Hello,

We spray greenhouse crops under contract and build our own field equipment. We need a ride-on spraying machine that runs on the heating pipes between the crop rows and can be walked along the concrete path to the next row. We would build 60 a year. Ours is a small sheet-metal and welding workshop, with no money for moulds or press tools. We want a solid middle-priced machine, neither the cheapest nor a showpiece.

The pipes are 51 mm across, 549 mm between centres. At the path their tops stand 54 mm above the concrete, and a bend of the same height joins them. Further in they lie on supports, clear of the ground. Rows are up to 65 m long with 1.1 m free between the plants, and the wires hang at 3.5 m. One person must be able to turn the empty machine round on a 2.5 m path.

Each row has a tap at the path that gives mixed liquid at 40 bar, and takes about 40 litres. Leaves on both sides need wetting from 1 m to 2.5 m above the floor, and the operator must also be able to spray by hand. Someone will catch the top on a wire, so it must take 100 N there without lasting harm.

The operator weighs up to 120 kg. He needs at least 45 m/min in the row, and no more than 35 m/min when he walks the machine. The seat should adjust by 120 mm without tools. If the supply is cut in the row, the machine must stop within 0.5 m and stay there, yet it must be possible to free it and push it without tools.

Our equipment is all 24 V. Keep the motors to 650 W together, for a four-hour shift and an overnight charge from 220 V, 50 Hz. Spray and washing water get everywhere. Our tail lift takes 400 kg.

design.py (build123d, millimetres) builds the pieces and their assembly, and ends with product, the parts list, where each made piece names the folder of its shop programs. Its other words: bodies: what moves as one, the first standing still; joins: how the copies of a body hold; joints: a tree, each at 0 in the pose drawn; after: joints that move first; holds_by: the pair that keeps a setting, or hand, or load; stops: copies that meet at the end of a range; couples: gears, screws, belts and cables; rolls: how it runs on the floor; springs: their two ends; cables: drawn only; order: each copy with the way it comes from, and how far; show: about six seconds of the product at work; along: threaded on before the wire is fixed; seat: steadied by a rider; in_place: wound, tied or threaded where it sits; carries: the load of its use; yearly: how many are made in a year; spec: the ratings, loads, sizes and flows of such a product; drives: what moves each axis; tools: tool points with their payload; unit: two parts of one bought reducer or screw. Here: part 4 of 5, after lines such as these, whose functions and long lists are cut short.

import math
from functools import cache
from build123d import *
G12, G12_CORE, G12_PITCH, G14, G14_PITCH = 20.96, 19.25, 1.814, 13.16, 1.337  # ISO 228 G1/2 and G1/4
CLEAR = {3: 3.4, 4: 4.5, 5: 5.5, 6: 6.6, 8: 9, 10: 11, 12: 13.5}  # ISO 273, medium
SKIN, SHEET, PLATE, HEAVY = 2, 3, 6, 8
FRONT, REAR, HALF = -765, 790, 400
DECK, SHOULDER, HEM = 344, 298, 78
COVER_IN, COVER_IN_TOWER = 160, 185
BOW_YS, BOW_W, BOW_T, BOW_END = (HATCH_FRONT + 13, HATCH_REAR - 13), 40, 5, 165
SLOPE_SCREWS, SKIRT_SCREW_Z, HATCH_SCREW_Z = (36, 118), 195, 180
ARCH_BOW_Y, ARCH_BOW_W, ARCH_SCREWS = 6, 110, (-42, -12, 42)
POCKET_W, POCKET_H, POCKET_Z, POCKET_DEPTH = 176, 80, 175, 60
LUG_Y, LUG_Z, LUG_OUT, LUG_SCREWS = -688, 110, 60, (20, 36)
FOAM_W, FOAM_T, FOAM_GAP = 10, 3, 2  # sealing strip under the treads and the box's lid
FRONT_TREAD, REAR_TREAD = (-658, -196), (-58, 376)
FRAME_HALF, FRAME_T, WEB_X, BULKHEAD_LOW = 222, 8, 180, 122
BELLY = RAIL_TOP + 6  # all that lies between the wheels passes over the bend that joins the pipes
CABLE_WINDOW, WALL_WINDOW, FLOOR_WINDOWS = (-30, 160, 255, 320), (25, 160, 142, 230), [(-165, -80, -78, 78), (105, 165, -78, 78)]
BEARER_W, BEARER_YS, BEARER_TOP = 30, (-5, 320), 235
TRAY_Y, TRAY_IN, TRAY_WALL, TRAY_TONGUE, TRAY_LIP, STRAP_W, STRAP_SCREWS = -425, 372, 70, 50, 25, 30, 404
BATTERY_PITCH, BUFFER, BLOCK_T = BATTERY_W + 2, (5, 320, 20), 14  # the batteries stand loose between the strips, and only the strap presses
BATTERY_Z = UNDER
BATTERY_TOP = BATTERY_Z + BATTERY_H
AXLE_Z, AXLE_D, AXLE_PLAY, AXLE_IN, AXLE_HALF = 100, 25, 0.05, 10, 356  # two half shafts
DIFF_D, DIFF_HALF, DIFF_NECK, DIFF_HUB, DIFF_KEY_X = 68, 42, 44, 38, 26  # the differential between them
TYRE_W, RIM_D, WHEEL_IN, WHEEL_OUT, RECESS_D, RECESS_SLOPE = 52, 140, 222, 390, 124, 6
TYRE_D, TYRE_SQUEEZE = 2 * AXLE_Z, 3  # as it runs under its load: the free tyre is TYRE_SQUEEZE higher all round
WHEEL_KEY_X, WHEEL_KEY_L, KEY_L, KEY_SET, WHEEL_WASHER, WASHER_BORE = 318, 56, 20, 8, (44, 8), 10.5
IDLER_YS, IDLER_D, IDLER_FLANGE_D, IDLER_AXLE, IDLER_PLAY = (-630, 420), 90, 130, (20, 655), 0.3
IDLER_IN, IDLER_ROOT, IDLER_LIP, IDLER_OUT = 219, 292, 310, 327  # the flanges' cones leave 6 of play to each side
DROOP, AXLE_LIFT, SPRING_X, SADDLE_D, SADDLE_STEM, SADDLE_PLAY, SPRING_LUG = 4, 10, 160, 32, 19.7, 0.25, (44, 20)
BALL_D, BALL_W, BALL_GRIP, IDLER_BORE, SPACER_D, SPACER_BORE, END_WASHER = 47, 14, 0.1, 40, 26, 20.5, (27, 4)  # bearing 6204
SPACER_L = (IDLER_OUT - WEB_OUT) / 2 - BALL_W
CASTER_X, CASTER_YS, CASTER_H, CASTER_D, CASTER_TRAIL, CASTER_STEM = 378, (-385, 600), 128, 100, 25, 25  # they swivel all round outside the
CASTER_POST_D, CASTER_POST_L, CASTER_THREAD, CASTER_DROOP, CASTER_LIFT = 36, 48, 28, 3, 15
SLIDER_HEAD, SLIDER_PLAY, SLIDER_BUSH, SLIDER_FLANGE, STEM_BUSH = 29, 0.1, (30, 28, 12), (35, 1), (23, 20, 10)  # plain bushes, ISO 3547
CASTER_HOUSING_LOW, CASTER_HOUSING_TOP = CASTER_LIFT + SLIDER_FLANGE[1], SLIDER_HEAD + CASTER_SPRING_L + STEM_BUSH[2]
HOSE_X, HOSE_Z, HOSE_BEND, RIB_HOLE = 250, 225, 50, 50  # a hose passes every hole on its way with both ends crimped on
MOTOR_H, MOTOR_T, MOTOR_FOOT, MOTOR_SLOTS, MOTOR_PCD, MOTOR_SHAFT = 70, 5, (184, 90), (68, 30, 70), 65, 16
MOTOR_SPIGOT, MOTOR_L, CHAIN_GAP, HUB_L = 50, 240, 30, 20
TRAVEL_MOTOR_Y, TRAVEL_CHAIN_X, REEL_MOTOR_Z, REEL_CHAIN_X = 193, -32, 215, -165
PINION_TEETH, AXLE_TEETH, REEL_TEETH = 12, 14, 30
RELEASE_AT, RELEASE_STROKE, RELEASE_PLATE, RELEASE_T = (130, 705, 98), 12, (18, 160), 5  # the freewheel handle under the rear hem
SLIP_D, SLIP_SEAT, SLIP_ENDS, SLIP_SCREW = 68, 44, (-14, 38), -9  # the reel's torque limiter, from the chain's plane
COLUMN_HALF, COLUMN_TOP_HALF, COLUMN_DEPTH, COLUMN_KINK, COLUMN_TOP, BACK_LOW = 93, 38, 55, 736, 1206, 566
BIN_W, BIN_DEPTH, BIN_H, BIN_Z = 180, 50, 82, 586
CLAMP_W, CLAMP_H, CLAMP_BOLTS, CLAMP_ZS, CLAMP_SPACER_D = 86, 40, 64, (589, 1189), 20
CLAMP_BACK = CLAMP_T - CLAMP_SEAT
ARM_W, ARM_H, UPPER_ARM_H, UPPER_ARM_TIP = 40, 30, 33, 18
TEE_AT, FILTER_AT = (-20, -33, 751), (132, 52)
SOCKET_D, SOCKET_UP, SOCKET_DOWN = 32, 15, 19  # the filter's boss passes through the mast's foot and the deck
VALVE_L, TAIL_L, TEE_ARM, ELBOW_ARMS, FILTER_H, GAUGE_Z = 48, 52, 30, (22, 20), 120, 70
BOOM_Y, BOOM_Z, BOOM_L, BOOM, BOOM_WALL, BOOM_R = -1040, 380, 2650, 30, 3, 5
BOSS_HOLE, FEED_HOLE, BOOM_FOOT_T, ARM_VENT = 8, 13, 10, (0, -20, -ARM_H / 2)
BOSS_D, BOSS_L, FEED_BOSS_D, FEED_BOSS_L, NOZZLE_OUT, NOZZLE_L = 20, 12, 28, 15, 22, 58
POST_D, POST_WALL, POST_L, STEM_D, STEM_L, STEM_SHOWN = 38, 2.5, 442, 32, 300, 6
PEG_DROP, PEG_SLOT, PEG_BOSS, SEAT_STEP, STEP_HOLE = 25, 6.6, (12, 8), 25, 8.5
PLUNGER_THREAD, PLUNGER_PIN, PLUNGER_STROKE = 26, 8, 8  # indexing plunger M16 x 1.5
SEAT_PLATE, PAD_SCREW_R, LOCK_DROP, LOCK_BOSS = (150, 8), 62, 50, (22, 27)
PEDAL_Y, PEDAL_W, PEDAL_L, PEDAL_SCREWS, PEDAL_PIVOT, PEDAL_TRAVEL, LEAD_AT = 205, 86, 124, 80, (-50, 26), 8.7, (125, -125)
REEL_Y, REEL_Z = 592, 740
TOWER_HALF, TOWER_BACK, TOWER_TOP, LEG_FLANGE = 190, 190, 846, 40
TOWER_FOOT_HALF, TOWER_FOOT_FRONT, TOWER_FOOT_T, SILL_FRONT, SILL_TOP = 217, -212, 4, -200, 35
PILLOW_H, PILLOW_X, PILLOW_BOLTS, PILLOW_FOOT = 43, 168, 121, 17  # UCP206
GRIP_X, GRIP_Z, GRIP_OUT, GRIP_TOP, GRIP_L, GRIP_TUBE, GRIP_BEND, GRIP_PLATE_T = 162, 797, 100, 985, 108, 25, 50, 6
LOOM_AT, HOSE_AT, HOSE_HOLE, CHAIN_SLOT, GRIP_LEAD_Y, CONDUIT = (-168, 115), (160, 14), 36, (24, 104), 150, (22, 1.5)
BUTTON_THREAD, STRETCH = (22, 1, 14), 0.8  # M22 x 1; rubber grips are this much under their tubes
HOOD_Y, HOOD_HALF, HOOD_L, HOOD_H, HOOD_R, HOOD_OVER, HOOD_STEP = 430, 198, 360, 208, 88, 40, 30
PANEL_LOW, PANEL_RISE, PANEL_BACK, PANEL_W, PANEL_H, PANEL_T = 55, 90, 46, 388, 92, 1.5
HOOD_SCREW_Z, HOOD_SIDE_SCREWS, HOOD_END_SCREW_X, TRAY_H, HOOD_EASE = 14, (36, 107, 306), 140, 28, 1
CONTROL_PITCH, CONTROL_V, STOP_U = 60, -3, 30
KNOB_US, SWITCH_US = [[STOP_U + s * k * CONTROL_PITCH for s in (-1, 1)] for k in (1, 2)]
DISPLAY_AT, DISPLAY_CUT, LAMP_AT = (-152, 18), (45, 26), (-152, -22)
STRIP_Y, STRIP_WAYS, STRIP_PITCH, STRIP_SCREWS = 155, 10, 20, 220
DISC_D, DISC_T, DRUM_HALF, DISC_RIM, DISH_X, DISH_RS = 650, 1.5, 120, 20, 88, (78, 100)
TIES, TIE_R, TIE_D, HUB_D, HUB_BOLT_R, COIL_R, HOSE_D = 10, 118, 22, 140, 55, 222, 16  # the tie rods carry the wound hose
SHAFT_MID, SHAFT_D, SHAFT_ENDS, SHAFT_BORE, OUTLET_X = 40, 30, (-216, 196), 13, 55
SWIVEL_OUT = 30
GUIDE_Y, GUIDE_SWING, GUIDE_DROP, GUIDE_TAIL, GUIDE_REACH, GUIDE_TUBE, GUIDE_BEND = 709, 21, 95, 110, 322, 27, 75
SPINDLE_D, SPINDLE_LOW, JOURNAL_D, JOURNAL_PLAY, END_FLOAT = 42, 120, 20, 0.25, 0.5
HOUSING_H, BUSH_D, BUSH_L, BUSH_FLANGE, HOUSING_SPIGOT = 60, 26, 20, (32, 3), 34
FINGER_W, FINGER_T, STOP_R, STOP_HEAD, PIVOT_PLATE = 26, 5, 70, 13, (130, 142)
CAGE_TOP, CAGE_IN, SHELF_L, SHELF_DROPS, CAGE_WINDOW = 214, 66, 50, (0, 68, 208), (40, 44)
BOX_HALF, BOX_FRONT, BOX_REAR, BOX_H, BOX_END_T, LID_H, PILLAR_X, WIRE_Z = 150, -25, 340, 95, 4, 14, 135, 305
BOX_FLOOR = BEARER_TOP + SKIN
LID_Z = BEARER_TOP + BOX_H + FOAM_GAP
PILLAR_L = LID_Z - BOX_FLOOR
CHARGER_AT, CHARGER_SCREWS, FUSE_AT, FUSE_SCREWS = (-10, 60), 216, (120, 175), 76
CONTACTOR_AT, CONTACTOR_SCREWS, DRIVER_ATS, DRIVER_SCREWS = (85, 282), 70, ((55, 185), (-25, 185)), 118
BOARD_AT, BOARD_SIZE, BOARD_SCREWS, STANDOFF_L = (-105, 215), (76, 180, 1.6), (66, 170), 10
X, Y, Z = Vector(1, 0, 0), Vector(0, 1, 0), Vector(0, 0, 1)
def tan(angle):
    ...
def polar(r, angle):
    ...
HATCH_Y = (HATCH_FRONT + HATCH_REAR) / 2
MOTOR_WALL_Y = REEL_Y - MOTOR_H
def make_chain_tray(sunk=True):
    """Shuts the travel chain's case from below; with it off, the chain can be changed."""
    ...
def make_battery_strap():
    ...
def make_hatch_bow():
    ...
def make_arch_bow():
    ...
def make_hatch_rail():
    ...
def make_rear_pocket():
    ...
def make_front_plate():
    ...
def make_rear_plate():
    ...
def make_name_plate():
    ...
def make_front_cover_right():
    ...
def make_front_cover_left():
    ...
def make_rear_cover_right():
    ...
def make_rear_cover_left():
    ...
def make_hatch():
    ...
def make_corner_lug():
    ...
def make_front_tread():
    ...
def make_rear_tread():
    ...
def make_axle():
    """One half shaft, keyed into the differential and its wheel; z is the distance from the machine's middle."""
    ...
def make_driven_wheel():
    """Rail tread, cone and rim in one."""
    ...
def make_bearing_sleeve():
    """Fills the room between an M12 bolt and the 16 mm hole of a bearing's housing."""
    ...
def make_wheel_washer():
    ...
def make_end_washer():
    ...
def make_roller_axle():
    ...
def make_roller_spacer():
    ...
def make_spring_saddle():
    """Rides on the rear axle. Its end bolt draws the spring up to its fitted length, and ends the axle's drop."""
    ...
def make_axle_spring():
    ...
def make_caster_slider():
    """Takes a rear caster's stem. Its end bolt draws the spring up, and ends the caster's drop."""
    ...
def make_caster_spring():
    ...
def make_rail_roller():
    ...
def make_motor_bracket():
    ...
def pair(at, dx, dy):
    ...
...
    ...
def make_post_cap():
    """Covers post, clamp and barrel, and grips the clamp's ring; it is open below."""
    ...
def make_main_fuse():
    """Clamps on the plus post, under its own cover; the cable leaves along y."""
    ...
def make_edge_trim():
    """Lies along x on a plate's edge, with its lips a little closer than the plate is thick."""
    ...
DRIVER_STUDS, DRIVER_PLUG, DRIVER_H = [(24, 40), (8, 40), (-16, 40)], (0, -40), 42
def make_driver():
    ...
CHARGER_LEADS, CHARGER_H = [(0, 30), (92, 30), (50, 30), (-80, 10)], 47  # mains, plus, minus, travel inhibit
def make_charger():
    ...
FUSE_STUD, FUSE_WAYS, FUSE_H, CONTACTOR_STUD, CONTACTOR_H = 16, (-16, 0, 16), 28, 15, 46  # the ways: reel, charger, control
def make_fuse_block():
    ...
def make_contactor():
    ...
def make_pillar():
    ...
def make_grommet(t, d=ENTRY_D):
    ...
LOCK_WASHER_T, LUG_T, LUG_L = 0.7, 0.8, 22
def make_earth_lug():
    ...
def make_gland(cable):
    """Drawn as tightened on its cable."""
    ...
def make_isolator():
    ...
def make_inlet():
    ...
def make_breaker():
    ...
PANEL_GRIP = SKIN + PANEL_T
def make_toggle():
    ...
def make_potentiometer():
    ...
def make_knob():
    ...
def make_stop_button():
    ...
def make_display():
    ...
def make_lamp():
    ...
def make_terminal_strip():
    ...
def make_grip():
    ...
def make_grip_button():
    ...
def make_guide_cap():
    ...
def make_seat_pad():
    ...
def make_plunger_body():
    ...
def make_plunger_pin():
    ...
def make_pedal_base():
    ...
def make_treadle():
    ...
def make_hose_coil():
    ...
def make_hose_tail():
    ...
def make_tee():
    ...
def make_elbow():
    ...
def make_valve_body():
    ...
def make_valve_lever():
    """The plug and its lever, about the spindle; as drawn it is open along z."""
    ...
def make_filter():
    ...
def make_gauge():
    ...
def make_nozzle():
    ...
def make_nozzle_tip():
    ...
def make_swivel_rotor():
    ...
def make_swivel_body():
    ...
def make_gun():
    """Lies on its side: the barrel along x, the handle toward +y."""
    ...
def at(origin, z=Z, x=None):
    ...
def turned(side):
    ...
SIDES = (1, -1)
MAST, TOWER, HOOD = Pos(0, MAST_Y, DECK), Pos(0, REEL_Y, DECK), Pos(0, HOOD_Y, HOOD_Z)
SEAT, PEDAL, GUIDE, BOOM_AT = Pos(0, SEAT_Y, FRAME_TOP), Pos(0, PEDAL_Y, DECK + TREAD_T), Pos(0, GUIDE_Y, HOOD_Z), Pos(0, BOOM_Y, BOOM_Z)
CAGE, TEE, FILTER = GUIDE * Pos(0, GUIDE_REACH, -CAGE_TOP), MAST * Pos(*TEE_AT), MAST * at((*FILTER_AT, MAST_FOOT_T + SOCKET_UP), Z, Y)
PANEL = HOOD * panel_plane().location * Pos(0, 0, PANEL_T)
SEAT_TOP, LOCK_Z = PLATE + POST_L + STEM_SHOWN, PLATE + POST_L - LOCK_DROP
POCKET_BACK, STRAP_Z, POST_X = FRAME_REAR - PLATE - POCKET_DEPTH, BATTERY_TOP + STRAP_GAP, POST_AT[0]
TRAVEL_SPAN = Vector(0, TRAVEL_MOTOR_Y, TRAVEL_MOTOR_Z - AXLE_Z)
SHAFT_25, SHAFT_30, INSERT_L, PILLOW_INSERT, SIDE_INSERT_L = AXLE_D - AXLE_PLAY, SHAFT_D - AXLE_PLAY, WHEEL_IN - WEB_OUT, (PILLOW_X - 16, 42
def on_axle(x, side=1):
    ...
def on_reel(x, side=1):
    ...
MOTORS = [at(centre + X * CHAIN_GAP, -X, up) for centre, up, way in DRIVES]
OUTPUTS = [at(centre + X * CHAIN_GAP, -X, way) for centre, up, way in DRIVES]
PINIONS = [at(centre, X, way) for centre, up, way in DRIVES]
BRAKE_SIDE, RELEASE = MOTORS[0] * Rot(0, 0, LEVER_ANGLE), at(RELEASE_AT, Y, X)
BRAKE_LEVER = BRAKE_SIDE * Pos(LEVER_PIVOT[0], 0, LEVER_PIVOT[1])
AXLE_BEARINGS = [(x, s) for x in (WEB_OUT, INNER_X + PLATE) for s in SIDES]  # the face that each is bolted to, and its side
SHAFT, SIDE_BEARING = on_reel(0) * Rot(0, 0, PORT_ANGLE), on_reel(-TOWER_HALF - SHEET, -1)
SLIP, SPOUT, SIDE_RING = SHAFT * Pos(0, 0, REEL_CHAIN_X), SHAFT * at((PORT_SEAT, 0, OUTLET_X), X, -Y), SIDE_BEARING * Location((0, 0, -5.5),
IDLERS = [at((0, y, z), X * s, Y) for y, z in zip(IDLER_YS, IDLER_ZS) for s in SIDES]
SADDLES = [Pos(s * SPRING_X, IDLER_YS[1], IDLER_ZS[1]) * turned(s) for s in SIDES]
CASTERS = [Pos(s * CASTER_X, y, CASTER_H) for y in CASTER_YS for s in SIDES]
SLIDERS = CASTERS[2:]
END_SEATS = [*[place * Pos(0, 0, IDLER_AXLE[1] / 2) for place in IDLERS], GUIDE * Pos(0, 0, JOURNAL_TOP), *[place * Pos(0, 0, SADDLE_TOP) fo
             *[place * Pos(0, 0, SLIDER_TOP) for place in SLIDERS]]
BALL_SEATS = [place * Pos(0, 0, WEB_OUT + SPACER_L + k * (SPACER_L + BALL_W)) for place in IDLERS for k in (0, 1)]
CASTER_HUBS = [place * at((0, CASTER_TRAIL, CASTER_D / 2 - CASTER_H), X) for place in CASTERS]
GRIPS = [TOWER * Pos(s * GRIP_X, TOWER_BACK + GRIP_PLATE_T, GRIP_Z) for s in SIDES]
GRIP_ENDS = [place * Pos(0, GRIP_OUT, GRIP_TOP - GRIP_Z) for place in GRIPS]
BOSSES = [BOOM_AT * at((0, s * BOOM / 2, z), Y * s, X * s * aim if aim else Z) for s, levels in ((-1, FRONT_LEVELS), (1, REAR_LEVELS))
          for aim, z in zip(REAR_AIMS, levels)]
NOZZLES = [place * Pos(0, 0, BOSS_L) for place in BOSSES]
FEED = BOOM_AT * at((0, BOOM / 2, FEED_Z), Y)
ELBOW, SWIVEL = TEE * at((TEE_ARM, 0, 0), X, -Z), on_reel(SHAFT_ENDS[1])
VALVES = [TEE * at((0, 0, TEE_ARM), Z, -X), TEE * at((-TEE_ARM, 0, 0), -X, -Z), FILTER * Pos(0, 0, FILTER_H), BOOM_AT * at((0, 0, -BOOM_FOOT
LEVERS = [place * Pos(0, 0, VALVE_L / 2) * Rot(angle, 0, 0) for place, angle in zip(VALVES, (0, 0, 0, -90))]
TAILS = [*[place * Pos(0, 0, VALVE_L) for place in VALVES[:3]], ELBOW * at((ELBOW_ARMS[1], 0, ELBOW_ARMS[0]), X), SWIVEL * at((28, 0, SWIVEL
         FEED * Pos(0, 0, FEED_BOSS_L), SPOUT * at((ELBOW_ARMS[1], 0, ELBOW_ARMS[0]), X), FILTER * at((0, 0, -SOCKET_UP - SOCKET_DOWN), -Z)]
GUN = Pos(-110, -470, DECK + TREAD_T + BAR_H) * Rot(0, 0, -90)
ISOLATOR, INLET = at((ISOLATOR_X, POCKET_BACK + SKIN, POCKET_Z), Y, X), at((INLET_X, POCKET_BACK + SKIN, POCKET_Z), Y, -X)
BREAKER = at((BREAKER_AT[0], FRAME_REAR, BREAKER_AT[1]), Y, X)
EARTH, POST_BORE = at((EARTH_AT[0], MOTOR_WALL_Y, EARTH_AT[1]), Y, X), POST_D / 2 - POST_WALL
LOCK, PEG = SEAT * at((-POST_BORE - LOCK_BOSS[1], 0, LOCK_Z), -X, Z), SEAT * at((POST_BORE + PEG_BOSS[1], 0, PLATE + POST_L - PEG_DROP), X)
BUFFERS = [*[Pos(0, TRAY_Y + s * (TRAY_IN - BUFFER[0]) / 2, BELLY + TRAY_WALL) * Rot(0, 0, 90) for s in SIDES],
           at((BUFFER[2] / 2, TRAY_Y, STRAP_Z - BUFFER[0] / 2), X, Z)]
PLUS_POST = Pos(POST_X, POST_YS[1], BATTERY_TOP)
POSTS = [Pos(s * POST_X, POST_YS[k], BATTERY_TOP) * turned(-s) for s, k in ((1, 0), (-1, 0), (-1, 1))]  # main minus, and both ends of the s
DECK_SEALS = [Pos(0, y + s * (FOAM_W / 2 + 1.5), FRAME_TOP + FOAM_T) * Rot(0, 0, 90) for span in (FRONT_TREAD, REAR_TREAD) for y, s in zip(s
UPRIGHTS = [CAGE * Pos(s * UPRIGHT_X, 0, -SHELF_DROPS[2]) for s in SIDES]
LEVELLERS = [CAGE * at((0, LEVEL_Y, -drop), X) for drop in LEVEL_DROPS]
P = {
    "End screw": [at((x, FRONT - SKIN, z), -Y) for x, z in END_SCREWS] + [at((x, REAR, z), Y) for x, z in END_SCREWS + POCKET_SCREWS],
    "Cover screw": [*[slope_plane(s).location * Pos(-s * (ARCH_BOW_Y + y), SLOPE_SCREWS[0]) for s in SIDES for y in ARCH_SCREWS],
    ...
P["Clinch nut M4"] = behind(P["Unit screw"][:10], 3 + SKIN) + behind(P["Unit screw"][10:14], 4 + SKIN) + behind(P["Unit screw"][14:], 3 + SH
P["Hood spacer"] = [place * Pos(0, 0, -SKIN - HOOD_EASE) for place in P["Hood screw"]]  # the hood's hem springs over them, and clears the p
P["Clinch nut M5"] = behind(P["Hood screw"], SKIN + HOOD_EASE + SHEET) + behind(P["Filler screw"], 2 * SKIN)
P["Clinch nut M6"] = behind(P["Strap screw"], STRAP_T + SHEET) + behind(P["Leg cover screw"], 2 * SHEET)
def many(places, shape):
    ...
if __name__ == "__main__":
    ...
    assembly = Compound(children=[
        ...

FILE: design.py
        *many([Pos(0, y, 0) * turned(s) for s in SIDES for y in BOW_YS], make_hatch_bow()),  # Hatch bow
        *many([Pos(0, ARCH_BOW_Y, 0) * turned(s) for s in SIDES], make_arch_bow()),  # Arch bow
        *many([Pos(s * (HALF - SKIN - BOW_T), HATCH_Y, HATCH_SCREW_Z) * turned(s) for s in SIDES], make_hatch_rail()),  # Hatch rail
        at((0, POCKET_BACK, POCKET_Z), Y, X) * make_rear_pocket(),  # Rear pocket-1
        Pos(0, FRONT, 0) * make_front_plate(),  # Front plate-1
        Pos(0, REAR, 0) * turned(-1) * make_rear_plate(),  # Rear plate-1
        Pos(0, FRONT, 0) * make_name_plate(),  # Name plate-1
        Pos(0, 0, 0) * make_front_cover_right(),  # Front cover right-1
        Pos(0, 0, 0) * make_front_cover_left(),  # Front cover left-1
        Pos(0, 0, 0) * make_rear_cover_right(),  # Rear cover right-1
        Pos(0, 0, 0) * make_rear_cover_left(),  # Rear cover left-1
        *many([Pos(0, HATCH_Y, 0) * turned(s) for s in SIDES], make_hatch()),  # Hatch
        Pos(-HALF, LUG_Y, LUG_Z) * make_corner_lug(),  # Corner lug-1
        Pos(0, sum(FRONT_TREAD) / 2, DECK) * make_front_tread(),  # Front tread-1
        Pos(0, sum(REAR_TREAD) / 2, DECK) * make_rear_tread(),  # Rear tread-1
        *many([on_axle(0, s) for s in SIDES], make_axle()),  # Axle
        on_axle(0) * make_differential(),  # Differential-1
        on_axle(0) * make_side_gear(),  # Side gear right-1
        on_axle(0, -1) * make_side_gear(),  # Side gear left-1
        *many([on_axle(s * WHEEL_IN, s) for s in SIDES], make_driven_wheel()),  # Driven wheel
        *many([on_axle(s * (WHEEL_OUT - TYRE_W), s) for s in SIDES], make_tyre()),  # Tyre
        *many([on_axle(s * AXLE_HALF, s) for s in SIDES], make_wheel_washer()),  # Wheel washer
        *many([on_axle(s * WHEEL_KEY_X, s) for s in SIDES], make_key(AXLE_D, WHEEL_KEY_L)),  # Wheel key
        *many([at((s * x, 0, AXLE_Z), X * s, Y) for x, s in AXLE_BEARINGS], make_flange_bearing()),  # Axle bearing
        *many([on_axle(s * x, s) for x, s in AXLE_BEARINGS], make_insert(34, AXLE_D, INSERT_L)),  # Axle bearing ring
        *many(P["Bearing sleeve"], make_bearing_sleeve()),  # Bearing sleeve
        on_axle(TRAVEL_CHAIN_X) * make_plate_sprocket(AXLE_TEETH, DIFF_NECK),  # Axle sprocket-1
        *many([*[on_axle(s * DIFF_KEY_X, s) for s in SIDES], SLIP * Pos(0, 0, KEY_SET)], make_key(AXLE_D, KEY_L)),  # Sprocket key
        on_axle(TRAVEL_CHAIN_X) * make_chain(AXLE_TEETH, TRAVEL_SPAN.length),  # Travel chain-1
        Pos(0, 0, BELLY) * make_chain_tray(),  # Chain tray-1
        *many(MOTORS, make_motor_bracket()),  # Motor bracket
        MOTORS[0] * make_travel_motor(),  # Travel motor-1
        BRAKE_LEVER * make_brake_lever(),  # Brake lever-1
        RELEASE * make_release_body(),  # Release body-1
        RELEASE * make_release_handle(),  # Release handle-1
        RELEASE * at((0, 0, -RELEASE_T), -Z) * make_nut(10, 14, 5),  # Release nut-1
        MOTORS[1] * make_reel_motor(),  # Reel motor-1
        OUTPUTS[0] * make_motor_shaft(),  # Travel motor shaft-1
        OUTPUTS[1] * make_motor_shaft(),  # Reel motor shaft-1
        *many([place * Pos(0, 0, CHAIN_GAP - KEY_SET) for place in OUTPUTS], make_key(MOTOR_SHAFT, KEY_L)),  # Pinion key
        *many(PINIONS, make_pinion()),  # Pinion
        *many(IDLERS[::2], make_roller_axle()),  # Roller axle
        *many([place * Pos(0, 0, IDLER_IN) for place in IDLERS], make_rail_roller()),  # Rail roller
        *many([place * Pos(0, 0, -SPACER_L) for place in BALL_SEATS], make_roller_spacer()),  # Roller spacer
        *many(BALL_SEATS, make_plain_ring(28.6, IDLER_AXLE[0], BALL_W)),  # Roller bearing inner
        *many(BALL_SEATS, make_plain_ring(BALL_D, 29.2, BALL_W)),  # Roller bearing outer
        *many(SADDLES, make_spring_saddle()),  # Spring saddle
        *many([place * Pos(0, 0, SADDLE_D / 2) for place in SADDLES], make_axle_spring()),  # Axle spring
        *many(END_SEATS, make_end_washer()),  # End washer
        *many(SLIDERS, make_caster_slider()),  # Caster slider
        *many([place * Pos(0, 0, SLIDER_HEAD) for place in SLIDERS], make_caster_spring()),  # Caster spring
        *many([place * Pos(0, 0, CASTER_LIFT) for place in SLIDERS], make_slider_bush()),  # Slider bush
        *many([place * Pos(0, 0, CASTER_HOUSING_TOP - STEM_BUSH[2]) for place in SLIDERS], make_plain_ring(*STEM_BUSH)),  # Stem bush
        *many(CASTERS, make_caster_plate()),  # Caster plate
        *many(CASTERS, make_caster_fork()),  # Caster fork
        *many(CASTER_HUBS, make_caster_wheel()),  # Caster wheel
        *many(CASTER_HUBS, make_caster_tread()),  # Caster tread
        *many([Pos(0, TRAY_Y - s * BATTERY_PITCH / 2, BATTERY_Z) * turned(s) for s in SIDES], make_battery()),  # Battery
        *many(BUFFERS, make_strip(*BUFFER)),  # Battery buffer
        *many([Pos(s * (WEB_X - BLOCK_T / 2), TRAY_Y, BATTERY_TOP) for s in SIDES], make_strip(BLOCK_T, *BUFFER[1:])),  # Battery block
        PLUS_POST * make_main_fuse(),  # Main fuse-1
        *many(POSTS, make_post_clamp()),  # Post clamp
        *many(POSTS, make_post_cap()),  # Post cap
        Pos(0, TRAY_Y, STRAP_Z) * make_battery_strap(),  # Battery strap-1
        Pos(0, BOX_Y, BEARER_TOP) * make_electrics_box(),  # Electrics box-1
        Pos(0, BOX_FRONT + BOX_END_T, BEARER_TOP) * make_box_front(),  # Box front-1
        Pos(0, BOX_REAR, BEARER_TOP) * make_box_back(),  # Box back-1
        Pos(0, BOX_Y, LID_Z) * make_box_lid(),  # Box lid-1
        Pos(0, BOX_Y, LID_Z) * make_lid_gasket(),  # Lid gasket-1
        *many(DECK_SEALS, make_strip(FOAM_W, 2 * COVER_IN - 1, FOAM_T)),  # Deck seal
        *many([Pos(x, y, BEARER_TOP) for x, y in STANDOFFS], make_plain_ring(4.2, 3, STANDOFF_L)),  # Standoff
        Pos(*BOARD_AT, BEARER_TOP + STANDOFF_L) * make_control_board(),  # Control board-1
        *many([Pos(x, y, BOX_FLOOR) for x, y in DRIVER_ATS], make_driver()),  # Motor driver
        Pos(*CHARGER_AT, BOX_FLOOR) * make_charger(),  # Charger-1
        Pos(*FUSE_AT, BOX_FLOOR) * make_fuse_block(),  # Fuse block-1
        Pos(*CONTACTOR_AT, BOX_FLOOR) * make_contactor(),  # Contactor-1
        *many(P["Tower grommet"], make_grommet(SHEET)),  # Tower grommet
        TOWER * Pos(*LOOM_AT) * make_grommet(TOWER_FOOT_T),  # Foot grommet-1
        TOWER * at((*HOSE_AT, TOWER_FOOT_T), -Z) * make_grommet(TOWER_FOOT_T, HOSE_HOLE),  # Hose grommet-1
        *many(P["Rib grommet"], make_grommet(SHEET, RIB_HOLE)),  # Rib grommet
        Pos(sum(CABLE_WINDOW[:2]) / 2, MOTOR_WALL_Y - HEAVY / 2, CABLE_WINDOW[2]) * make_edge_trim(),  # Edge trim-1
        EARTH * make_plain_ring(11, 6.4, LOCK_WASHER_T),  # Earth lock washer-1
        EARTH * Pos(0, 0, LOCK_WASHER_T) * make_earth_lug(),  # Earth lug-1
        *many(P["Gland"], make_gland(7)),  # Gland
        *many(P["Gland 6"], make_gland(6)),  # Gland 6
        *many(P["Gland 8"], make_gland(8)),  # Gland 8
        *many(P["Gland 10"], make_gland(10)),  # Gland 10
        ISOLATOR * make_isolator(),  # Main switch-1
        INLET * make_inlet(),  # Charging socket-1
        BREAKER * make_breaker(),  # Overload breaker-1
        PEDAL * make_pedal_base(),  # Pedal base-1
        PEDAL * make_treadle(),  # Pedal treadle-1
        MAST * make_mast_foot(),  # Mast foot-1
        MAST * make_column(),  # Column-1
        MAST * Pos(0, COLUMN_DEPTH, 0) * make_column_back(),  # Column back-1
        MAST * make_wing_right(),  # Wing right-1
        MAST * make_wing_left(),  # Wing left-1
        MAST * Pos(0, COLUMN_DEPTH + BIN_DEPTH, BIN_Z) * make_storage_bin(),  # Storage bin-1
        MAST * Pos(0, 0, CLAMP_ZS[0]) * make_lower_arm(),  # Lower arm-1
        MAST * Pos(0, 0, COLUMN_TOP - UPPER_ARM_H) * make_upper_arm(),  # Upper arm-1
        MAST * Pos(0, 0, COLUMN_TOP) * make_mast_cap(),  # Mast cap-1
        *many([Pos(0, BOOM_Y + s * (BOOM / 2 + CLAMP_BACK), DECK + z) * turned(s) for s in SIDES for z in CLAMP_ZS], make_clamp_plate()),  # Clamp plate
        *many(P["Clamp spacer"], make_clamp_spacer()),  # Clamp spacer
        BOOM_AT * make_boom_tube(),  # Boom tube-1
        BOOM_AT * Pos(0, 0, -BOOM_FOOT_T) * make_boom_foot(),  # Boom foot-1
        BOOM_AT * Pos(0, 0, BOOM_L) * make_boom_cap(),  # Boom cap-1
        *many(BOSSES, make_nozzle_boss()),  # Nozzle boss
        FEED * make_pipe_boss(),  # Feed boss-1
        FILTER * Pos(0, 0, -SOCKET_UP) * make_filter_boss(),  # Filter boss-1
        *many(NOZZLES, make_nozzle()),  # Nozzle
        *many(P["Nozzle tip"], make_nozzle_tip()),  # Nozzle tip
        TEE * make_tee(),  # Tee-1
        *many([ELBOW, SPOUT], make_elbow()),  # Elbow
        *many(VALVES, make_valve_body()),  # Valve
        *many(LEVERS, make_valve_lever()),  # Valve lever
        *many(TAILS, make_hose_tail()),  # Hose tail
        FILTER * make_filter(),  # Line filter-1
        FILTER * at((32, 0, GAUGE_Z), X) * make_gauge(),  # Pressure gauge-1
        GUN * make_gun(),  # Hand gun-1
        SEAT * make_seat_foot(),  # Seat foot-1
        SEAT * Pos(0, 0, PLATE) * make_seat_post(),  # Seat post-1
        *many([SEAT * Rot(0, 0, 90 * k) * Pos(POST_D / 2, 0, PLATE) for k in range(4)], make_seat_gusset()),  # Seat gusset
        LOCK * Pos(0, 0, -LOCK_BOSS[1]) * make_lock_boss(),  # Lock boss-1
        PEG * Pos(0, 0, -PEG_BOSS[1]) * make_peg_boss(),  # Peg boss-1
        LOCK * make_plunger_body(),  # Plunger body-1
        LOCK * make_plunger_pin(),  # Plunger pin-1
        SEAT * Pos(0, 0, SEAT_TOP) * make_seat_stem(),  # Seat stem-1
        SEAT * Pos(0, 0, SEAT_TOP) * make_seat_plate(),  # Seat plate-1
        SEAT * Pos(0, 0, SEAT_TOP + SEAT_PLATE[1]) * make_seat_pad(),  # Seat pad-1
        TOWER * make_tower_foot(),  # Tower foot-1
        TOWER * make_leg_right(),  # Leg right-1
        TOWER * make_leg_left(),  # Leg left-1
        TOWER * make_chain_guard(),  # Chain guard-1
        TOWER * Pos(*LOOM_AT) * make_loom_conduit(),  # Loom conduit-1
        TOWER * Pos(GUARD_X - SKIN, 0, 0) * make_guard_filler(),  # Guard filler-1
        TOWER * make_leg_cover(),  # Leg cover-1
        TOWER * Pos(0, TOWER_BACK, 0) * make_arch(),  # Arch-1
        TOWER * Pos(0, SILL_FRONT + SHEET, 0) * make_sill(),  # Sill-1
        HOOD * Pos(0, HOOD_L / 2, 0) * make_hood_floor(),  # Hood floor-1
        HOOD * make_hood(),  # Hood-1
        *many([HOOD * Pos(HOOD_HALF - SKIN, 0, 0), HOOD * Pos(-HOOD_HALF, 0, 0)], make_hood_cheek()),  # Hood cheek
        *many([HOOD * Pos(HOOD_HALF - SKIN, 0, 0), HOOD * Pos(-HOOD_HALF, 0, 0)], make_console_cheek()),  # Console cheek
        PANEL * Pos(0, 0, -PANEL_T) * make_panel(),  # Panel-1
        PANEL * Pos(SWITCH_US[0], CONTROL_V) * make_toggle(),  # Toggle switch-1
        PANEL * Pos(SWITCH_US[1], CONTROL_V) * make_toggle(),  # Reel switch-1
        *many([PANEL * Pos(u, CONTROL_V) for u in SWITCH_US] + [BREAKER * Pos(0, 0, SKIN)], make_nut(12, 16, 4)),  # Switch nut
        *many([PANEL * Pos(u, CONTROL_V) for u in KNOB_US], make_potentiometer()),  # Potentiometer
        *many([PANEL * Pos(u, CONTROL_V) for u in KNOB_US], make_nut(10, 14, 3)),  # Potentiometer nut
        *many([PANEL * Pos(u, CONTROL_V) for u in KNOB_US], make_knob()),  # Speed knob
        PANEL * Pos(STOP_U, CONTROL_V) * make_stop_button(),  # Emergency stop-1
        PANEL * Pos(STOP_U, CONTROL_V) * make_plain_ring(58, 22.4, 1),  # Stop ring-1
        PANEL * at((STOP_U, CONTROL_V, -PANEL_GRIP), -Z) * make_nut(22, 27, 6),  # Stop nut-1
        PANEL * Pos(*DISPLAY_AT) * make_display(),  # Voltage display-1
        PANEL * Pos(*LAMP_AT) * make_lamp(),  # Charge lamp-1
        PANEL * at((*LAMP_AT, -PANEL_GRIP), -Z) * make_nut(8, 11, 3),  # Lamp nut-1
        HOOD * Pos(0, STRIP_Y, SHEET) * make_terminal_strip(),  # Terminal strip-1
        *many([place * Pos(0, -GRIP_PLATE_T / 2, 0) * turned(s) for place, s in zip(GRIPS, SIDES)], make_grip_plate()),  # Grip plate
        *many(GRIPS, make_grip_tube()),  # Grip tube
        *many([place * Pos(0, 0, -GRIP_L) for place in GRIP_ENDS], make_grip()),  # Grip
        *many(GRIP_ENDS, make_grip_button()),  # Grip button
        SHAFT * make_reel_shaft(),  # Reel shaft-1

        *many([on_reel(s * (DISH_X - HEAVY), s) for s in SIDES], make_reel_hub()),  # Reel hub
        *many([on_reel(s * DISH_X, s) for s in SIDES], make_reel_disc()),  # Reel disc
        *many([on_reel(0) * Pos(*p) for p in TIE_POINTS], make_tie_rod()),  # Tie rod
        on_reel(0) * make_reel_core(),  # Reel core-1
        on_reel(0) * make_hose_coil(),  # Supply hose-1
        SLIP * make_slip_hub(),  # Slip hub-1
        on_reel(REEL_CHAIN_X) * make_plate_sprocket(REEL_TEETH, SLIP_SEAT + 0.06),  # Reel sprocket-1
        on_reel(REEL_CHAIN_X) * make_chain(REEL_TEETH, REEL_Z - REEL_MOTOR_Z),  # Reel chain-1
        at((PILLOW_X, REEL_Y, REEL_Z), X, -Y) * make_pillow_block(),  # Pillow block-1
        on_reel(PILLOW_INSERT[0]) * make_insert(40, SHAFT_D, PILLOW_INSERT[1]),  # Pillow block ring-1
        SIDE_BEARING * make_pressed_bearing(),  # Side bearing-1
        SIDE_RING * make_insert(34, AXLE_D, SIDE_INSERT_L),  # Side bearing ring-1
        SWIVEL * make_swivel_rotor(),  # Swivel rotor-1
        SWIVEL * make_swivel_body(),  # Swivel body-1
        GUIDE * Pos(0, 0, SHEET) * make_pivot_plate(),  # Pivot plate-1
        GUIDE * make_guide_housing(),  # Guide housing-1
        *many([GUIDE, GUIDE * at((0, 0, HOUSING_H), -Z)], make_guide_bush()),  # Guide bush
        GUIDE * make_guide_spindle(),  # Guide spindle-1
        GUIDE * Pos(0, 0, SHOULDER_Z - FINGER_T) * make_guide_finger(),  # Guide finger-1
        GUIDE * Pos(0, 0, -GUIDE_DROP) * make_guide_arm(),  # Guide arm-1
        GUIDE * at((0, SPINDLE_D / 2, -GUIDE_DROP), Y) * make_guide_collar(),  # Guide collar-1
        GUIDE * at((0, -GUIDE_TAIL, -GUIDE_DROP), -Y) * make_guide_cap(),  # Guide cap-1
        *many([CAGE * Pos(CAGE_IN / 2, 0, 0), CAGE * Pos(-CAGE_IN / 2 - SHEET, 0, 0)], make_cage_cheek()),  # Cage cheek
        CAGE * make_cage_top(),  # Cage top-1
        *many([CAGE * Pos(0, 0, -drop) for drop in SHELF_DROPS[1:]], make_cage_shelf()),  # Cage shelf
        CAGE * Pos(0, SHELF_L / 2, -(SHELF_DROPS[1] + SHEET) / 2) * make_cage_face(),  # Cage face-1
        *many([place * Pos(0, 0, 0.5) for place in UPRIGHTS], make_upright_roller()),  # Upright roller
        *many([place * Pos(0, 0, -LEVEL_L / 2) for place in LEVELLERS], make_level_roller()),  # Level roller
        *many(P["End screw"], make_button_screw(6, 12)),  # End screw
        *many(P["Cover screw"], make_button_screw(5, 8)),  # Cover screw
        *many(P["Lug screw"], make_button_screw(5, 12)),  # Lug screw
        *many(P["Lug nut"], make_nut(5, high=4.7, collar=1.5)),  # Lug nut
        *many(P["Tread screw"], make_button_screw(5, 12)),  # Tread screw
        *many(P["Mast bolt"], make_hex_bolt(8, 16)),  # Mast bolt
        *many(P["Wing screw"], make_button_screw(6, 16)),  # Wing screw
        *many(P["Tower bolt"], make_button_screw(8, 16)),  # Tower bolt
        *many(P["Seat bolt"], make_cap_screw(8, 16)),  # Seat bolt
        *many(P["Peg screw"], make_button_screw(6, 12)),  # Peg screw
        *many(P["Pad screw"], make_cap_screw(6, 20)),  # Pad screw
        *many(P["Bearing washer"], make_plain_ring(24, 13, 2.5)),  # Bearing washer
        *many(P["Bearing bolt"], make_hex_bolt(12, 40)),  # Bearing bolt
        *many(P["Bearing nut"], make_nut(12, collar=3.6)),  # Bearing nut
        *many(P["Wheel bolt"], make_hex_bolt(10, 30)),  # Wheel bolt
        *many(P["End bolt"], make_hex_bolt(10, 25)),  # End bolt
        *many(P["Set screw"], make_set_screw()),  # Set screw
        *many(P["Motor screw"], make_cap_screw(6, 16)),  # Motor screw
        *many(P["Bracket washer"], make_plain_ring(16, 8.4, 1.6)),  # Bracket washer
        *many(P["Bracket screw"], make_cap_screw(8, 16)),  # Bracket screw
        *many(P["Strap screw"], make_cap_screw(6, 12)),  # Strap screw
        *many(P["Pillar"], make_pillar()),  # Pillar
        *many(P["Lid washer"], make_plain_ring(10, 5.3, 1)),  # Lid washer
        *many(P["Lid screw"], make_button_screw(5, 10)),  # Lid screw
        *many(P["Unit screw"], make_button_screw(4, 8)),  # Unit screw
        *many(P["Board screw"], make_button_screw(3, 6)),  # Board screw
        *many(P["Earth screw"], make_button_screw(6, 10)),  # Earth screw
        *many(P["Belly screw"], make_sunk_screw(4, 10)),  # Belly screw
        *many(P["Tray screw"], make_button_screw(6, 8)),  # Tray screw
        *many(P["Filler screw"], make_button_screw(5, 8)),  # Filler screw
        *many(P["Clinch nut M4"], make_clinch_nut(4)),  # Clinch nut M4
        *many(P["Clinch nut M5"], make_clinch_nut(5)),  # Clinch nut M5
        *many(P["Clinch nut M6"], make_clinch_nut(6)),  # Clinch nut M6
        *many(P["Pedal screw"], make_button_screw(5, 10)),  # Pedal screw
        *many(P["Clamp bolt"], make_hex_bolt(8, 60)),  # Clamp bolt
        *many(P["Clamp nut"], make_nut(8, collar=2.4)),  # Clamp nut
        *many(P["Tee screw"], make_cap_screw(8, 16)),  # Tee screw
        *many(P["Leg cover screw"], make_button_screw(6, 10)),  # Leg cover screw
        *many(P["Side bearing bolt"], make_hex_bolt(8, 20)),  # Side bearing bolt
        *many(P["Side bearing nut"], make_nut(8, collar=2.4)),  # Side bearing nut
        *many(P["Hub bolt"], make_hex_bolt(8, 12)),  # Hub bolt
        *many(P["Tie screw"], make_button_screw(8, 16)),  # Tie screw
        *many(P["Weld nut"], make_nut(8, 14, 6.5)),  # Weld nut
        *many(P["Grip bolt"], make_hex_bolt(8, 16)),  # Grip bolt
        *many(P["Hood spacer"], make_plain_ring(15, CLEAR[5], HOOD_EASE)),  # Hood spacer
        *many(P["Hood screw"], make_button_screw(5, 10)),  # Hood screw
        *many(P["Stop screw"], make_cap_screw(8, 12)),  # Stop screw
        *many(P["Upright pin"], make_cap_screw(6, 150)),  # Upright pin
        *many(P["Level pin"], make_cap_screw(6, 80)),  # Level pin
        *many(P["Pin nut"], make_nut(6, collar=1.8)),  # Pin nut
    ])


# ================================================================ product
GREY, ORANGE, BLACK, BLUE = "#4c565e paint", "#e8401a paint", "#2b2c2e paint", "#1650c8 rubber"
STEEL, STAINLESS, SPRAY_BAR = "mild steel S235", "stainless steel 304", 40
MADE = [
    (STEEL, GREY, "Deck frame, Side plate right, Side plate left, Front bulkhead, Rear bulkhead, Motor wall, Motor floor, Axle beam, Inner plate right, "
                  "Inner plate left, Spring lug, Bearer, Battery tray, Outrigger, Outrigger web, Caster pad, Caster post, Caster housing, Chain case, "
                  "Chain tray, Pinion case, Pinion cap, Release bracket, Hatch bow, Arch bow, Hatch rail, Tread packer, Rear pocket, Front plate, Rear plate, "
                  "Name plate, Front cover right, Front cover left, Rear cover right, Rear cover left, Hatch"),
    (STEEL, ORANGE, "Mast foot, Column, Column back, Wing right, Wing left, Storage bin, Lower arm, Upper arm, Mast cap, Clamp plate, Clamp spacer, "
                    "Seat foot, Seat post, Seat gusset, Lock boss, Peg boss, Tower foot, Leg right, Leg left, Chain guard, Loom conduit, Guard filler, "
                    "Leg cover, Arch, Sill, Hood floor, Pivot plate, Hood, Hood cheek, Console cheek, Guide housing"),
    (STAINLESS, ORANGE, "Filter boss"),
    (STEEL, BLACK, "Grip plate, Grip tube, Guide spindle, Guide finger, Guide arm, Guide collar, Cage cheek, Cage top, Cage shelf, Cage face"),
    (STEEL, "zinc steel", "Corner lug, Battery strap, Motor bracket, Wheel washer, End washer, Roller spacer, Bearing sleeve, Spring saddle, Seat stem, Seat plate"),
    ("steel C45", "zinc steel", "Driven wheel, Roller axle, Caster slider"),
    ("spring steel", "zinc steel", "Axle spring, Caster spring"),
    ("alloy steel 42CrMo4", "zinc steel", "Axle"),
    ("steel DC01", BLACK, "Reel disc, Reel core"),
    (STAINLESS, "stainless steel", "Boom tube, Boom foot, Boom cap, Nozzle boss, Feed boss, Reel shaft, Reel hub"),
    ("aluminium 5052-H32", "aluminium", "Front tread, Rear tread, Electrics box, Box front, Box back, Box lid"),
    ("aluminium 5052-H32", "#e9ebe8 paint", "Panel"),
    ("aluminium 6061-T6", "aluminium", "Tie rod"),
    ("PA6", "#e8e4d8 plastic", "Rail roller"),
    ("acetal (POM)", "white plastic", "Upright roller, Level roller, Guide bush"),
    ("FR4", "green plastic", "Control board"),
]
# Screws and caster stems in tapped holes go in with medium threadlocker, and pipe threads with anaerobic sealant.
STANDARD = {
    "ISO7380 M3x6": "Board screw", "ISO7380 M4x8": "Unit screw", "ISO7380 M5x8": "Cover screw, Filler screw", "ISO10642 M4x10": "Belly screw",
    "ISO7380 M5x10": "Lid screw, Pedal screw, Hood screw", "ISO7380 M5x12": "Lug screw, Tread screw", "ISO7380 M6x8": "Tray screw",
    "ISO7380 M6x10": "Earth screw, Leg cover screw", "ISO7380 M6x12": "End screw, Peg screw", "ISO7380 M6x16": "Wing screw",
    "ISO7380 M8x16": "Tower bolt, Tie screw", "ISO4026 M6x8": "Set screw",
    "ISO4762 M6x12": "Strap screw", "ISO4762 M6x16": "Motor screw", "ISO4762 M6x20": "Pad screw", "ISO4762 M6x80": "Level pin",
    "ISO4762 M6x150": "Upright pin", "ISO4762 M8x12": "Stop screw", "ISO4762 M8x16": "Seat bolt, Bracket screw, Tee screw",
    "ISO4017 M8x12": "Hub bolt", "ISO4017 M8x16": "Mast bolt, Grip bolt", "ISO4017 M8x20": "Side bearing bolt", "ISO4017 M8x60": "Clamp bolt",
    "ISO4017 M10x25": "End bolt", "ISO4017 M10x30": "Wheel bolt", "ISO4017 M12x40": "Bearing bolt",
    "ISO7040 M5": "Lug nut", "ISO7040 M6": "Pin nut", "ISO7040 M8": "Clamp nut, Side bearing nut", "ISO7040 M12": "Bearing nut",
    "CLINCH M4": "Clinch nut M4", "CLINCH M5": "Clinch nut M5", "CLINCH M6": "Clinch nut M6", "STANDOFF M3x10": "Standoff",
    "ISO7089 M8": "Bracket washer", "ISO7089 M12": "Bearing washer", "BEARING 6204": "Roller bearing inner, Roller bearing outer", "NYLON M5": "Lid washer",
}
PITCH = {5: 0.8, 6: 1, 8: 1.25, 12: 1.75, G12: G12_PITCH, G14: G14_PITCH}


def male(d, start, end, pitch=None):
    start, end = [(0, 0, p) if isinstance(p, (int, float)) else p for p in (start, end)]
    return {"male": True, "d": d, "pitch": pitch or PITCH[d], "from": list(start), "to": list(end)}


def female(*sizes):
    return {**male(*sizes), "male": False}


def bought(name, material, finish, grams, *threads):
    return {"bought": name, "material": material, "finish": finish, "grams": grams, **({"threads": list(threads)} if threads else {})}


def side_thread(outer, bore, z):
    return female(6, (-outer / 2, 0, z), (-bore / 2, 0, z))


TRAVEL_UNIT = "geared DC motor 24 V 400 W, 13.7:1, 219 rpm, with spring-applied brake 2 N m, coil 24 V 12 W, and cable release lever with switch"
REEL_UNIT, SLIP_UNIT = "geared DC motor 24 V 250 W, 18:1, 167 rpm", "friction torque limiter 68, set to 40 N m, bore 25 with keyway, with sprocket 08B-1, 30 teeth"
DIFF_UNIT = "bevel differential gearbox, 100 N m, greased and sealed, bores 25 with keyways, with sprocket 08B-1, 14 teeth"
RELEASE_UNIT = "turn-to-lock T-handle control with Bowden cable 5 x 500, bush M10 x 1"
CASTER_UNIT = "swivel caster 100 x 30 with stem M12, polyurethane tread, 150 kg"
VALVE_UNIT, SWIVEL_UNIT = "ball valve G1/2 PN63", "swivel joint G1/2, FKM seals, 100 bar"
PEDAL_UNIT, PLUNGER_UNIT = "foot switch 24 V 5 A, IP65, spring return", "spring-loaded indexing plunger M16 x 1.5, hardened pin 8, with knob"
MOTOR_THREADS = [female(6, (*p, 0), (*p, -14)) for p in (polar(MOTOR_PCD / 2, 45 + 90 * k) for k in range(4))]
BOUGHT = {
    "Tyre": bought(f"solid rubber tyre {TYRE_D} x {TYRE_W} under load ({TYRE_D + 2 * TYRE_SQUEEZE} free), bore {RIM_D}, for bonding", "rubber NR", "black rubber", 950),
    "Wheel key": bought("parallel key DIN 6885 A 8x7x56", "steel", "steel", 24),
    "Sprocket key": bought("parallel key DIN 6885 A 8x7x20", "steel", "steel", 8),
    "Pinion key": bought("parallel key DIN 6885 A 5x5x20", "steel", "steel", 4),
    "Axle bearing": bought("flange bearing unit UCFL205, sealed", "cast iron", "#35506b paint", 480),
    "Axle bearing ring": bought("flange bearing unit UCFL205, sealed", "steel", "steel", 120, side_thread(34, AXLE_D, INSERT_L - 5)),
    "Pillow block": bought("pillow block bearing UCP206, sealed", "cast iron", BLACK, 1080),
    "Pillow block ring": bought("pillow block bearing UCP206, sealed", "steel", "steel", 180, side_thread(40, SHAFT_D, PILLOW_INSERT[1] - 5)),
    "Side bearing": bought("pressed flange bearing unit SBPFL205, sealed", "steel", "zinc steel", 200),
    "Side bearing ring": bought("pressed flange bearing unit SBPFL205, sealed", "steel", "steel", 80, side_thread(34, AXLE_D, SIDE_INSERT_L - 5)),
    "Pinion": bought("sprocket 08B-1, 12 teeth, bore 16 with keyway", "steel", "blackened steel", 150, side_thread(32, MOTOR_SHAFT, HUB_L - 7)),
    "Differential": bought(DIFF_UNIT, "steel", "blackened steel", 850),
    "Side gear right": bought(DIFF_UNIT, "steel", "steel", 300),
    "Side gear left": bought(DIFF_UNIT, "steel", "steel", 300),
    "Axle sprocket": bought(DIFF_UNIT, "steel", "blackened steel", 60),
    "Slip hub": bought(SLIP_UNIT, "steel", "zinc steel", 850, side_thread(SLIP_D, AXLE_D, SLIP_SCREW)),
    "Reel sprocket": bought(SLIP_UNIT, "steel", "blackened steel", 550),
    "Travel chain": bought("roller chain 08B-1, 44 links", "steel", "steel", 390),
    "Reel chain": bought("roller chain 08B-1, 104 links", "steel", "steel", 910),
    "Travel motor": bought(TRAVEL_UNIT, "steel", BLACK, 8700, *MOTOR_THREADS),
    "Travel motor shaft": bought(TRAVEL_UNIT, "steel", "steel", 100),
    "Brake lever": bought(TRAVEL_UNIT, "steel", "zinc steel", 16),
    "Release body": bought(RELEASE_UNIT, "steel", "zinc steel", 25, male(10, 0, -16, 1)),
    "Release handle": bought(RELEASE_UNIT, "stainless steel", "black plastic", 20),
    "Release nut": bought("thin nut M10 x 1, 14 across flats", "steel", "zinc steel", 4, female(10, 0, 5, 1)),
    "Reel motor": bought(REEL_UNIT, "steel", BLACK, 5600, *MOTOR_THREADS),
    "Reel motor shaft": bought(REEL_UNIT, "steel", "steel", 100),
    "Caster plate": bought(CASTER_UNIT, "steel", "zinc steel", 140, male(12, 0, CASTER_STEM)),
    "Caster fork": bought(CASTER_UNIT, "steel", "zinc steel", 330),
    "Caster wheel": bought(CASTER_UNIT, "PA6", "#c9c9c4 plastic", 130),
    "Caster tread": bought(CASTER_UNIT, "TPU", "#a8323c plastic", 90),
    "Slider bush": bought("flanged polymer plain bush 28 x 30 x 12, self-lubricating", "acetal (POM)", "#55585c plastic", 2),
    "Stem bush": bought("polymer plain bush 20 x 23 x 10, self-lubricating", "acetal (POM)", "#55585c plastic", 1.5),
    "Battery": bought("sealed lead battery 12 V 135 Ah, GC12, 329 x 181 x 272", "PP", "#33363a plastic", 37500),
    "Battery buffer": bought("self-adhesive EPDM sponge strip 20 x 5 x 320", "foam", "black rubber", 5),
    "Battery block": bought("self-adhesive rubber strip 20 x 14 x 320", "rubber EPDM", "black rubber", 100),
    "Lid gasket": bought("self-adhesive closed-cell EPDM sponge gasket 10 x 3, 300 x 365", "foam", "black rubber", 6),
    "Deck seal": bought("self-adhesive closed-cell EPDM sponge strip 10 x 3 x 319", "foam", "black rubber", 2),
    "Hood spacer": bought("self-adhesive nylon washer 15 x 5.5 x 1", "PA6", "black plastic", 0.2),
    "Post clamp": bought("battery terminal clamp for an 18 mm post, 100 A, with M6 pinch bolt and crimp barrel for 10 mm2", "brass", "zinc steel", 85),
    "Post cap": bought("push-on insulating cover for a battery terminal clamp", "rubber EPDM", "black rubber", 13),
    "Edge trim": bought("clip-on edge trim for 8 mm plate, 170 long", "rubber EPDM", "black rubber", 20),
    "Motor driver": bought("four-quadrant DC motor driver 24 V 50 A with soft braking and settable current limit", "aluminium", "aluminium", 350),
    "Charger": bought("battery charger 220 V 50 Hz to 24 V 11 A, sealed, with cut-off, fuse and inhibit contact", "aluminium", "aluminium", 1500),
    "Main fuse": bought("terminal fuse 60 A 32 V with post clamp and cover", "PA6-GF30 V0", "#b3241c plastic", 110),
    "Fuse block": bought("fuse block 32 V, three separate ways with studs: blade fuses 15 A, 15 A and 3 A", "PA6-GF30 V0", "black plastic", 80),
    "Contactor": bought("DC contactor 80 A, coil 24 V", "PA6-GF30 V0", "black plastic", 300),
    "Main switch": bought("battery main switch 24 V 100 A", "PA6-GF30 V0", "black plastic", 160),
    "Charging socket": bought("mains inlet 230 V 16 A with lid and earth, IP54", "PA6 V0", "#5d8fb5 plastic", 80),
    "Overload breaker": bought("resettable thermal circuit breaker 30 A 32 V", "PA6 V0", "black plastic", 25, male(12, 0, 9, 1)),
    "Pillar": bought("hexagon spacer M5 x 95, male and female", "steel", "zinc steel", 40, male(5, 0, -8), female(5, PILLAR_L, PILLAR_L - 12)),
    "Tower grommet": bought("grommet 16 x 11 for 3 mm sheet", "rubber EPDM", "black rubber", 2),
    "Foot grommet": bought("grommet 16 x 11 for 4 mm sheet", "rubber EPDM", "black rubber", 2),
    "Hose grommet": bought("grommet 36 x 31 for 4 mm sheet", "rubber EPDM", "black rubber", 4),
    "Rib grommet": bought("grommet 50 x 45 for 3 mm sheet", "rubber EPDM", "black rubber", 5),
    "Earth lock washer": bought("serrated lock washer DIN 6798 A 6.4", "spring steel", "zinc steel", 0.35),
    "Earth lug": bought("crimp ring terminal M6 for 1.5 mm2", "copper", "zinc steel", 2),
    **{name: bought("cable gland M16 x 1.5 for 4.5 to 10 mm, IP68", "PA6", "black plastic", 8, male(16, 0, -8, 1.5))
       for name in ("Gland", "Gland 6", "Gland 8", "Gland 10")},
    "Pedal base": bought(PEDAL_UNIT, "aluminium", "#6f8574 paint", 380, *[female(5, (*p, 0), (*p, 10)) for p in pair((0, 0), 0, PEDAL_SCREWS)]),
    "Pedal treadle": bought(PEDAL_UNIT, "aluminium", "#6f8574 paint", 150),
    "Toggle switch": bought("toggle switch 24 V 10 A, sealed, bush M12, on, off and on", "PA6", "#5a2a2c plastic", 30, male(12, -PANEL_GRIP, 8, 1)),
    "Reel switch": bought("toggle switch 24 V 10 A, sealed, bush M12, on, off and momentary on with spring return", "PA6", "#5a2a2c plastic", 30,
                          male(12, -PANEL_GRIP, 8, 1)),
    "Switch nut": bought("panel nut M12 x 1", "brass", "blackened steel", 4, female(12, 0, 4, 1)),
    "Potentiometer": bought("potentiometer 10 k linear, bush M10, knurled 6 mm shaft", "steel", "zinc steel", 20, male(10, -PANEL_GRIP, 4, 0.75)),
    "Potentiometer nut": bought("panel nut M10 x 0.75", "brass", "zinc steel", 2, female(10, 0, 3, 0.75)),
    "Speed knob": bought("push-on pointer knob 28 for a 6 mm shaft", "ABS", "black plastic", 7),
    "Emergency stop": bought("emergency stop button 22 mm, latching, 1 NC 24 V 6 A", "PA6", "#d8261c plastic", 50, male(22, 1, -16, 1.5)),
    "Stop ring": bought("emergency stop legend ring 58", "PC", "#f2d81c plastic", 3),
    "Stop nut": bought("panel nut M22 x 1.5", "PA6", "black plastic", 3, female(22, 0, 6, 1.5)),
    "Voltage display": bought("snap-in panel voltmeter 0 to 100 V, 48 x 29", "ABS", "black plastic", 20),
    "Charge lamp": bought("red and green LED panel lamp 24 V, 8 mm", "brass", "chrome", 6, male(8, 0, -18, 0.75)),
    "Lamp nut": bought("panel nut M8 x 0.75", "brass", "zinc steel", 1, female(8, 0, 3, 0.75)),
    "Terminal strip": bought("terminal strip 10 x 3 ways, 24 V 10 A", "PA6 V0", "#d9d6c8 plastic", 90),
    "Grip": bought("rubber handle grip for 25 mm tube, open end", "rubber EPDM", "black rubber", 55),
    "Grip button": bought("push button switch 24 V 2 A, IP67, bush M22 x 1", "stainless steel", "stainless steel", 25,
                          male(BUTTON_THREAD[0], 0, -10, BUTTON_THREAD[1])),
    "Guide cap": bought("rubber handle cap for 27 mm tube", "rubber EPDM", "black rubber", 30),
    "Weld nut": bought("weld nut DIN 929 M8", "steel", ORANGE, 6, female(8, 0, 6.5)),
    "Seat pad": bought("upholstered stool seat 315 with M6 inserts", "plywood", "#2a2b30 plastic", 1300, *[female(6, (*p, 0), (*p, 14)) for p in PAD_SCREWS]),
    "Plunger body": bought(PLUNGER_UNIT, "steel", "blackened steel", 45, male(16, 0, -PLUNGER_THREAD, 1.5)),
    "Plunger pin": bought(PLUNGER_UNIT, "steel", "black plastic", 30),
    "Supply hose": bought("spray hose 10 x 16, 80 bar, 75 m", "rubber NBR", BLUE, 13000),
    "Hose tail": bought("swivel hose end G1/2 with crimp sleeve for 10 x 16 hose, 80 bar", "brass", "brass", 85, male(G12, 0, -12)),
    "Tee": bought("wall tee G1/2, PN63", "stainless steel", "zinc steel", 210, *[female(G12, way * TEE_ARM, way * (TEE_ARM - 14)) for way in (X, -X, Z)],
                  female(8, (0, -TEE_AT[1], 0), (0, -TEE_AT[1] - 16, 0))),
    "Elbow": bought("elbow G1/2 male and female, PN63", "brass", "brass", 110, male(G12, 0, -12),
                    female(G12, (ELBOW_ARMS[1], 0, ELBOW_ARMS[0]), (ELBOW_ARMS[1] - 13, 0, ELBOW_ARMS[0]))),
    "Valve": bought(VALVE_UNIT, "brass", "chrome", 130, male(G12, 0, -12), female(G12, VALVE_L, VALVE_L - 13)),
    "Valve lever": bought(VALVE_UNIT, "brass", "#c8281e paint", 25),
    "Line filter": bought("line filter G1/2, 50 mesh, with G1/4 gauge port, PN63", "brass", "brass", 620, male(G12, 0, -12),
                          female(G12, FILTER_H, FILTER_H - 13), female(G14, (32, 0, GAUGE_Z), (21, 0, GAUGE_Z))),
    "Pressure gauge": bought("pressure gauge 63 mm, 0 to 60 bar, G1/4 back", "stainless steel", "stainless steel", 190, male(G14, 0, -10)),
    "Nozzle": bought("swivel nozzle body G1/4 with strainer, 60 bar", "brass", "brass", 150, male(G14, 0, -10),
                     male(12, (NOZZLE_L, 0, NOZZLE_OUT), (NOZZLE_L + 8, 0, NOZZLE_OUT), 1)),
    "Nozzle tip": bought("hollow cone nozzle tip 0.8 mm, 60 bar", "stainless steel", "stainless steel", 14, female(12, 0, 9, 1)),
    "Swivel rotor": bought(SWIVEL_UNIT, "stainless steel", "brass", 70, male(G12, 0, -12)),
    "Swivel body": bought(SWIVEL_UNIT, "brass", "brass", 290, female(G12, (28, 0, SWIVEL_OUT), (15, 0, SWIVEL_OUT))),
    "Hand gun": bought("trigger spray gun, 50 bar", "PA6", "#e0501e plastic", 550),
}


def each(name, first=1, last=None, step=1):
    """Copies of a piece by number; a piece with places in P needs no last."""
    return [f"{name}-{k}" for k in range(first, (last or (len(P[name]) if name in P else first)) + 1, step)]


def ones(names, k=1):
    return [f"{name}-{k}" for name in names.split(", ")]


def xyz(v):
    return [round(c, 4) for c in Vector(v)]


def spot(place, *point):
    return (place * Pos(*point)).position


def heading(place, way=Z):
    return spot(place, *way) - place.position


def put(copies, way=None, travel=60):
    step = {"put": [copies] if isinstance(copies, str) else copies}
    return {**step, "from": xyz(way), "travel": travel} if way else step


def moved(copies, *moves):
    return {**put(copies), "path": [xyz(move) for move in moves]}


def fit(name, first=1, last=None, travel=30):
    """Steps for screws, nuts and fittings, each along its own axis."""
    steps = []
    for k, place in list(enumerate(P[name], 1))[first - 1:last]:
        step = put(f"{name}-{k}", heading(place), travel)
        if steps and steps[-1]["from"] == step["from"]:
            steps[-1]["put"] += step["put"]
        else:
            steps.append(step)
    return steps


def group(name, *steps):
    return {"group": name, "steps": list(steps)}


def joined(how, piece, *others):
    return [[other, piece, how] for other in others]


def hinge(name, on, place, way=Z, **more):
    return {"name": name, "type": "hinge", "on": on, "moves": name, "at": xyz(place.position), "axis": xyz(heading(place, way)), **more}


def lead(d, *points, finish="black rubber", body="frame"):
    """A cable on straight runs with bends of a little over three diameters; a fourth number is a corner's own radius."""
    spots = [Vector(*tuple(p)[:3]) for p in points]
    ways = [(b - a).normalized() for a, b in zip(spots, spots[1:])]
    through = [(spots[0], ways[0])]
    for p, here, a, b in zip(points[1:], spots[1:], ways, ways[1:]):
        back = (tuple(p)[3] if len(tuple(p)) > 3 else 3.2 * d) * tan(a.get_angle(b) / 2)
        through += [(here - a * back, a), (here + b * back, b)]
    through.append((spots[-1], ways[-1]))
    through = [t for t, before in zip(through, [None, *through]) if not before or (t[0] - before[0]).length > 1]
    return {"d": d, "finish": finish, "through": [[body, xyz(p), xyz(way)] for p, way in through]}


def pull_wire(sheath, start, end):
    """The wire of a Bowden cable, on its sheath's way; start and end are a body and a point on it."""
    wire = lead(1.5, start[1], *sheath[1:-1], end[1], finish="stainless steel")
    wire["through"][0][0], wire["through"][-1][0] = start[0], end[0]
    return wire


def hop(d, a, b, level, finish="black rubber"):
    return lead(d, a, (a[0], a[1], level), (b[0], b[1], level), b, finish=finish)


def hose(start, points, end, bodies=("frame", "frame")):
    """A hose that hangs free between two ends, each a point and the way the hose runs there."""
    spots = [Vector(p) for p in (start[0], *points, end[0])]
    ways = [start[1], *[((b - a).normalized() + (c - b).normalized()).normalized() for a, b, c in zip(spots, spots[1:], spots[2:])], end[1]]
    return {"d": HOSE_D, "finish": BLUE, "through": [[bodies[k >= len(spots) - 2], xyz(p), xyz(way)] for k, (p, way) in enumerate(zip(spots, ways))]}


def tail_end(k, into=False):
    return spot(TAILS[k], 0, 0, TAIL_L), heading(TAILS[k]) * (-1 if into else 1)


def flow(inlet, outlet, valve=None, other=None):
    """From one hose end to another, through a valve that is open as drawn."""
    positions = {"open": {valve: 0, **({other: 90} if other else {})}, "shut": {valve: 90}} if valve else {}
    return {"of": "water", "bar": SPRAY_BAR, "in": xyz(spot(inlet, 0, 0, TAIL_L - 2)), "out": xyz(spot(outlet, 0, 0, TAIL_L - 2)), "bore": 8, **positions}


def over(point, z=WIRE_Z):
    return point[0], point[1], z


def terminal(unit, offset, height):
    return unit[0] + offset[0], unit[1] + offset[1], BOX_FLOOR + height


REEL_FUSE, (CHARGE_FUSE, JUNCTION), CONTROL_FUSE = [[terminal(FUSE_AT, (x, s * FUSE_STUD), FUSE_H) for s in (-1, 1)] for x in FUSE_WAYS]
LIVE, SWITCHED, COIL = [terminal(CONTACTOR_AT, p, CONTACTOR_H) for p in ((CONTACTOR_STUD, 0), (-CONTACTOR_STUD, 0), (0, -16))]
TRAVEL_PLUS, TRAVEL_MINUS, TRAVEL_OUT, TRAVEL_SIGNAL = [terminal(DRIVER_ATS[0], p, DRIVER_H) for p in (*DRIVER_STUDS, DRIVER_PLUG)]
REEL_PLUS, REEL_MINUS, REEL_OUT, REEL_SIGNAL = [terminal(DRIVER_ATS[1], p, DRIVER_H) for p in (*DRIVER_STUDS, DRIVER_PLUG)]
MAINS, CHARGE_PLUS, CHARGE_MINUS, INHIBIT = [terminal(CHARGER_AT, p, CHARGER_H) for p in CHARGER_LEADS]
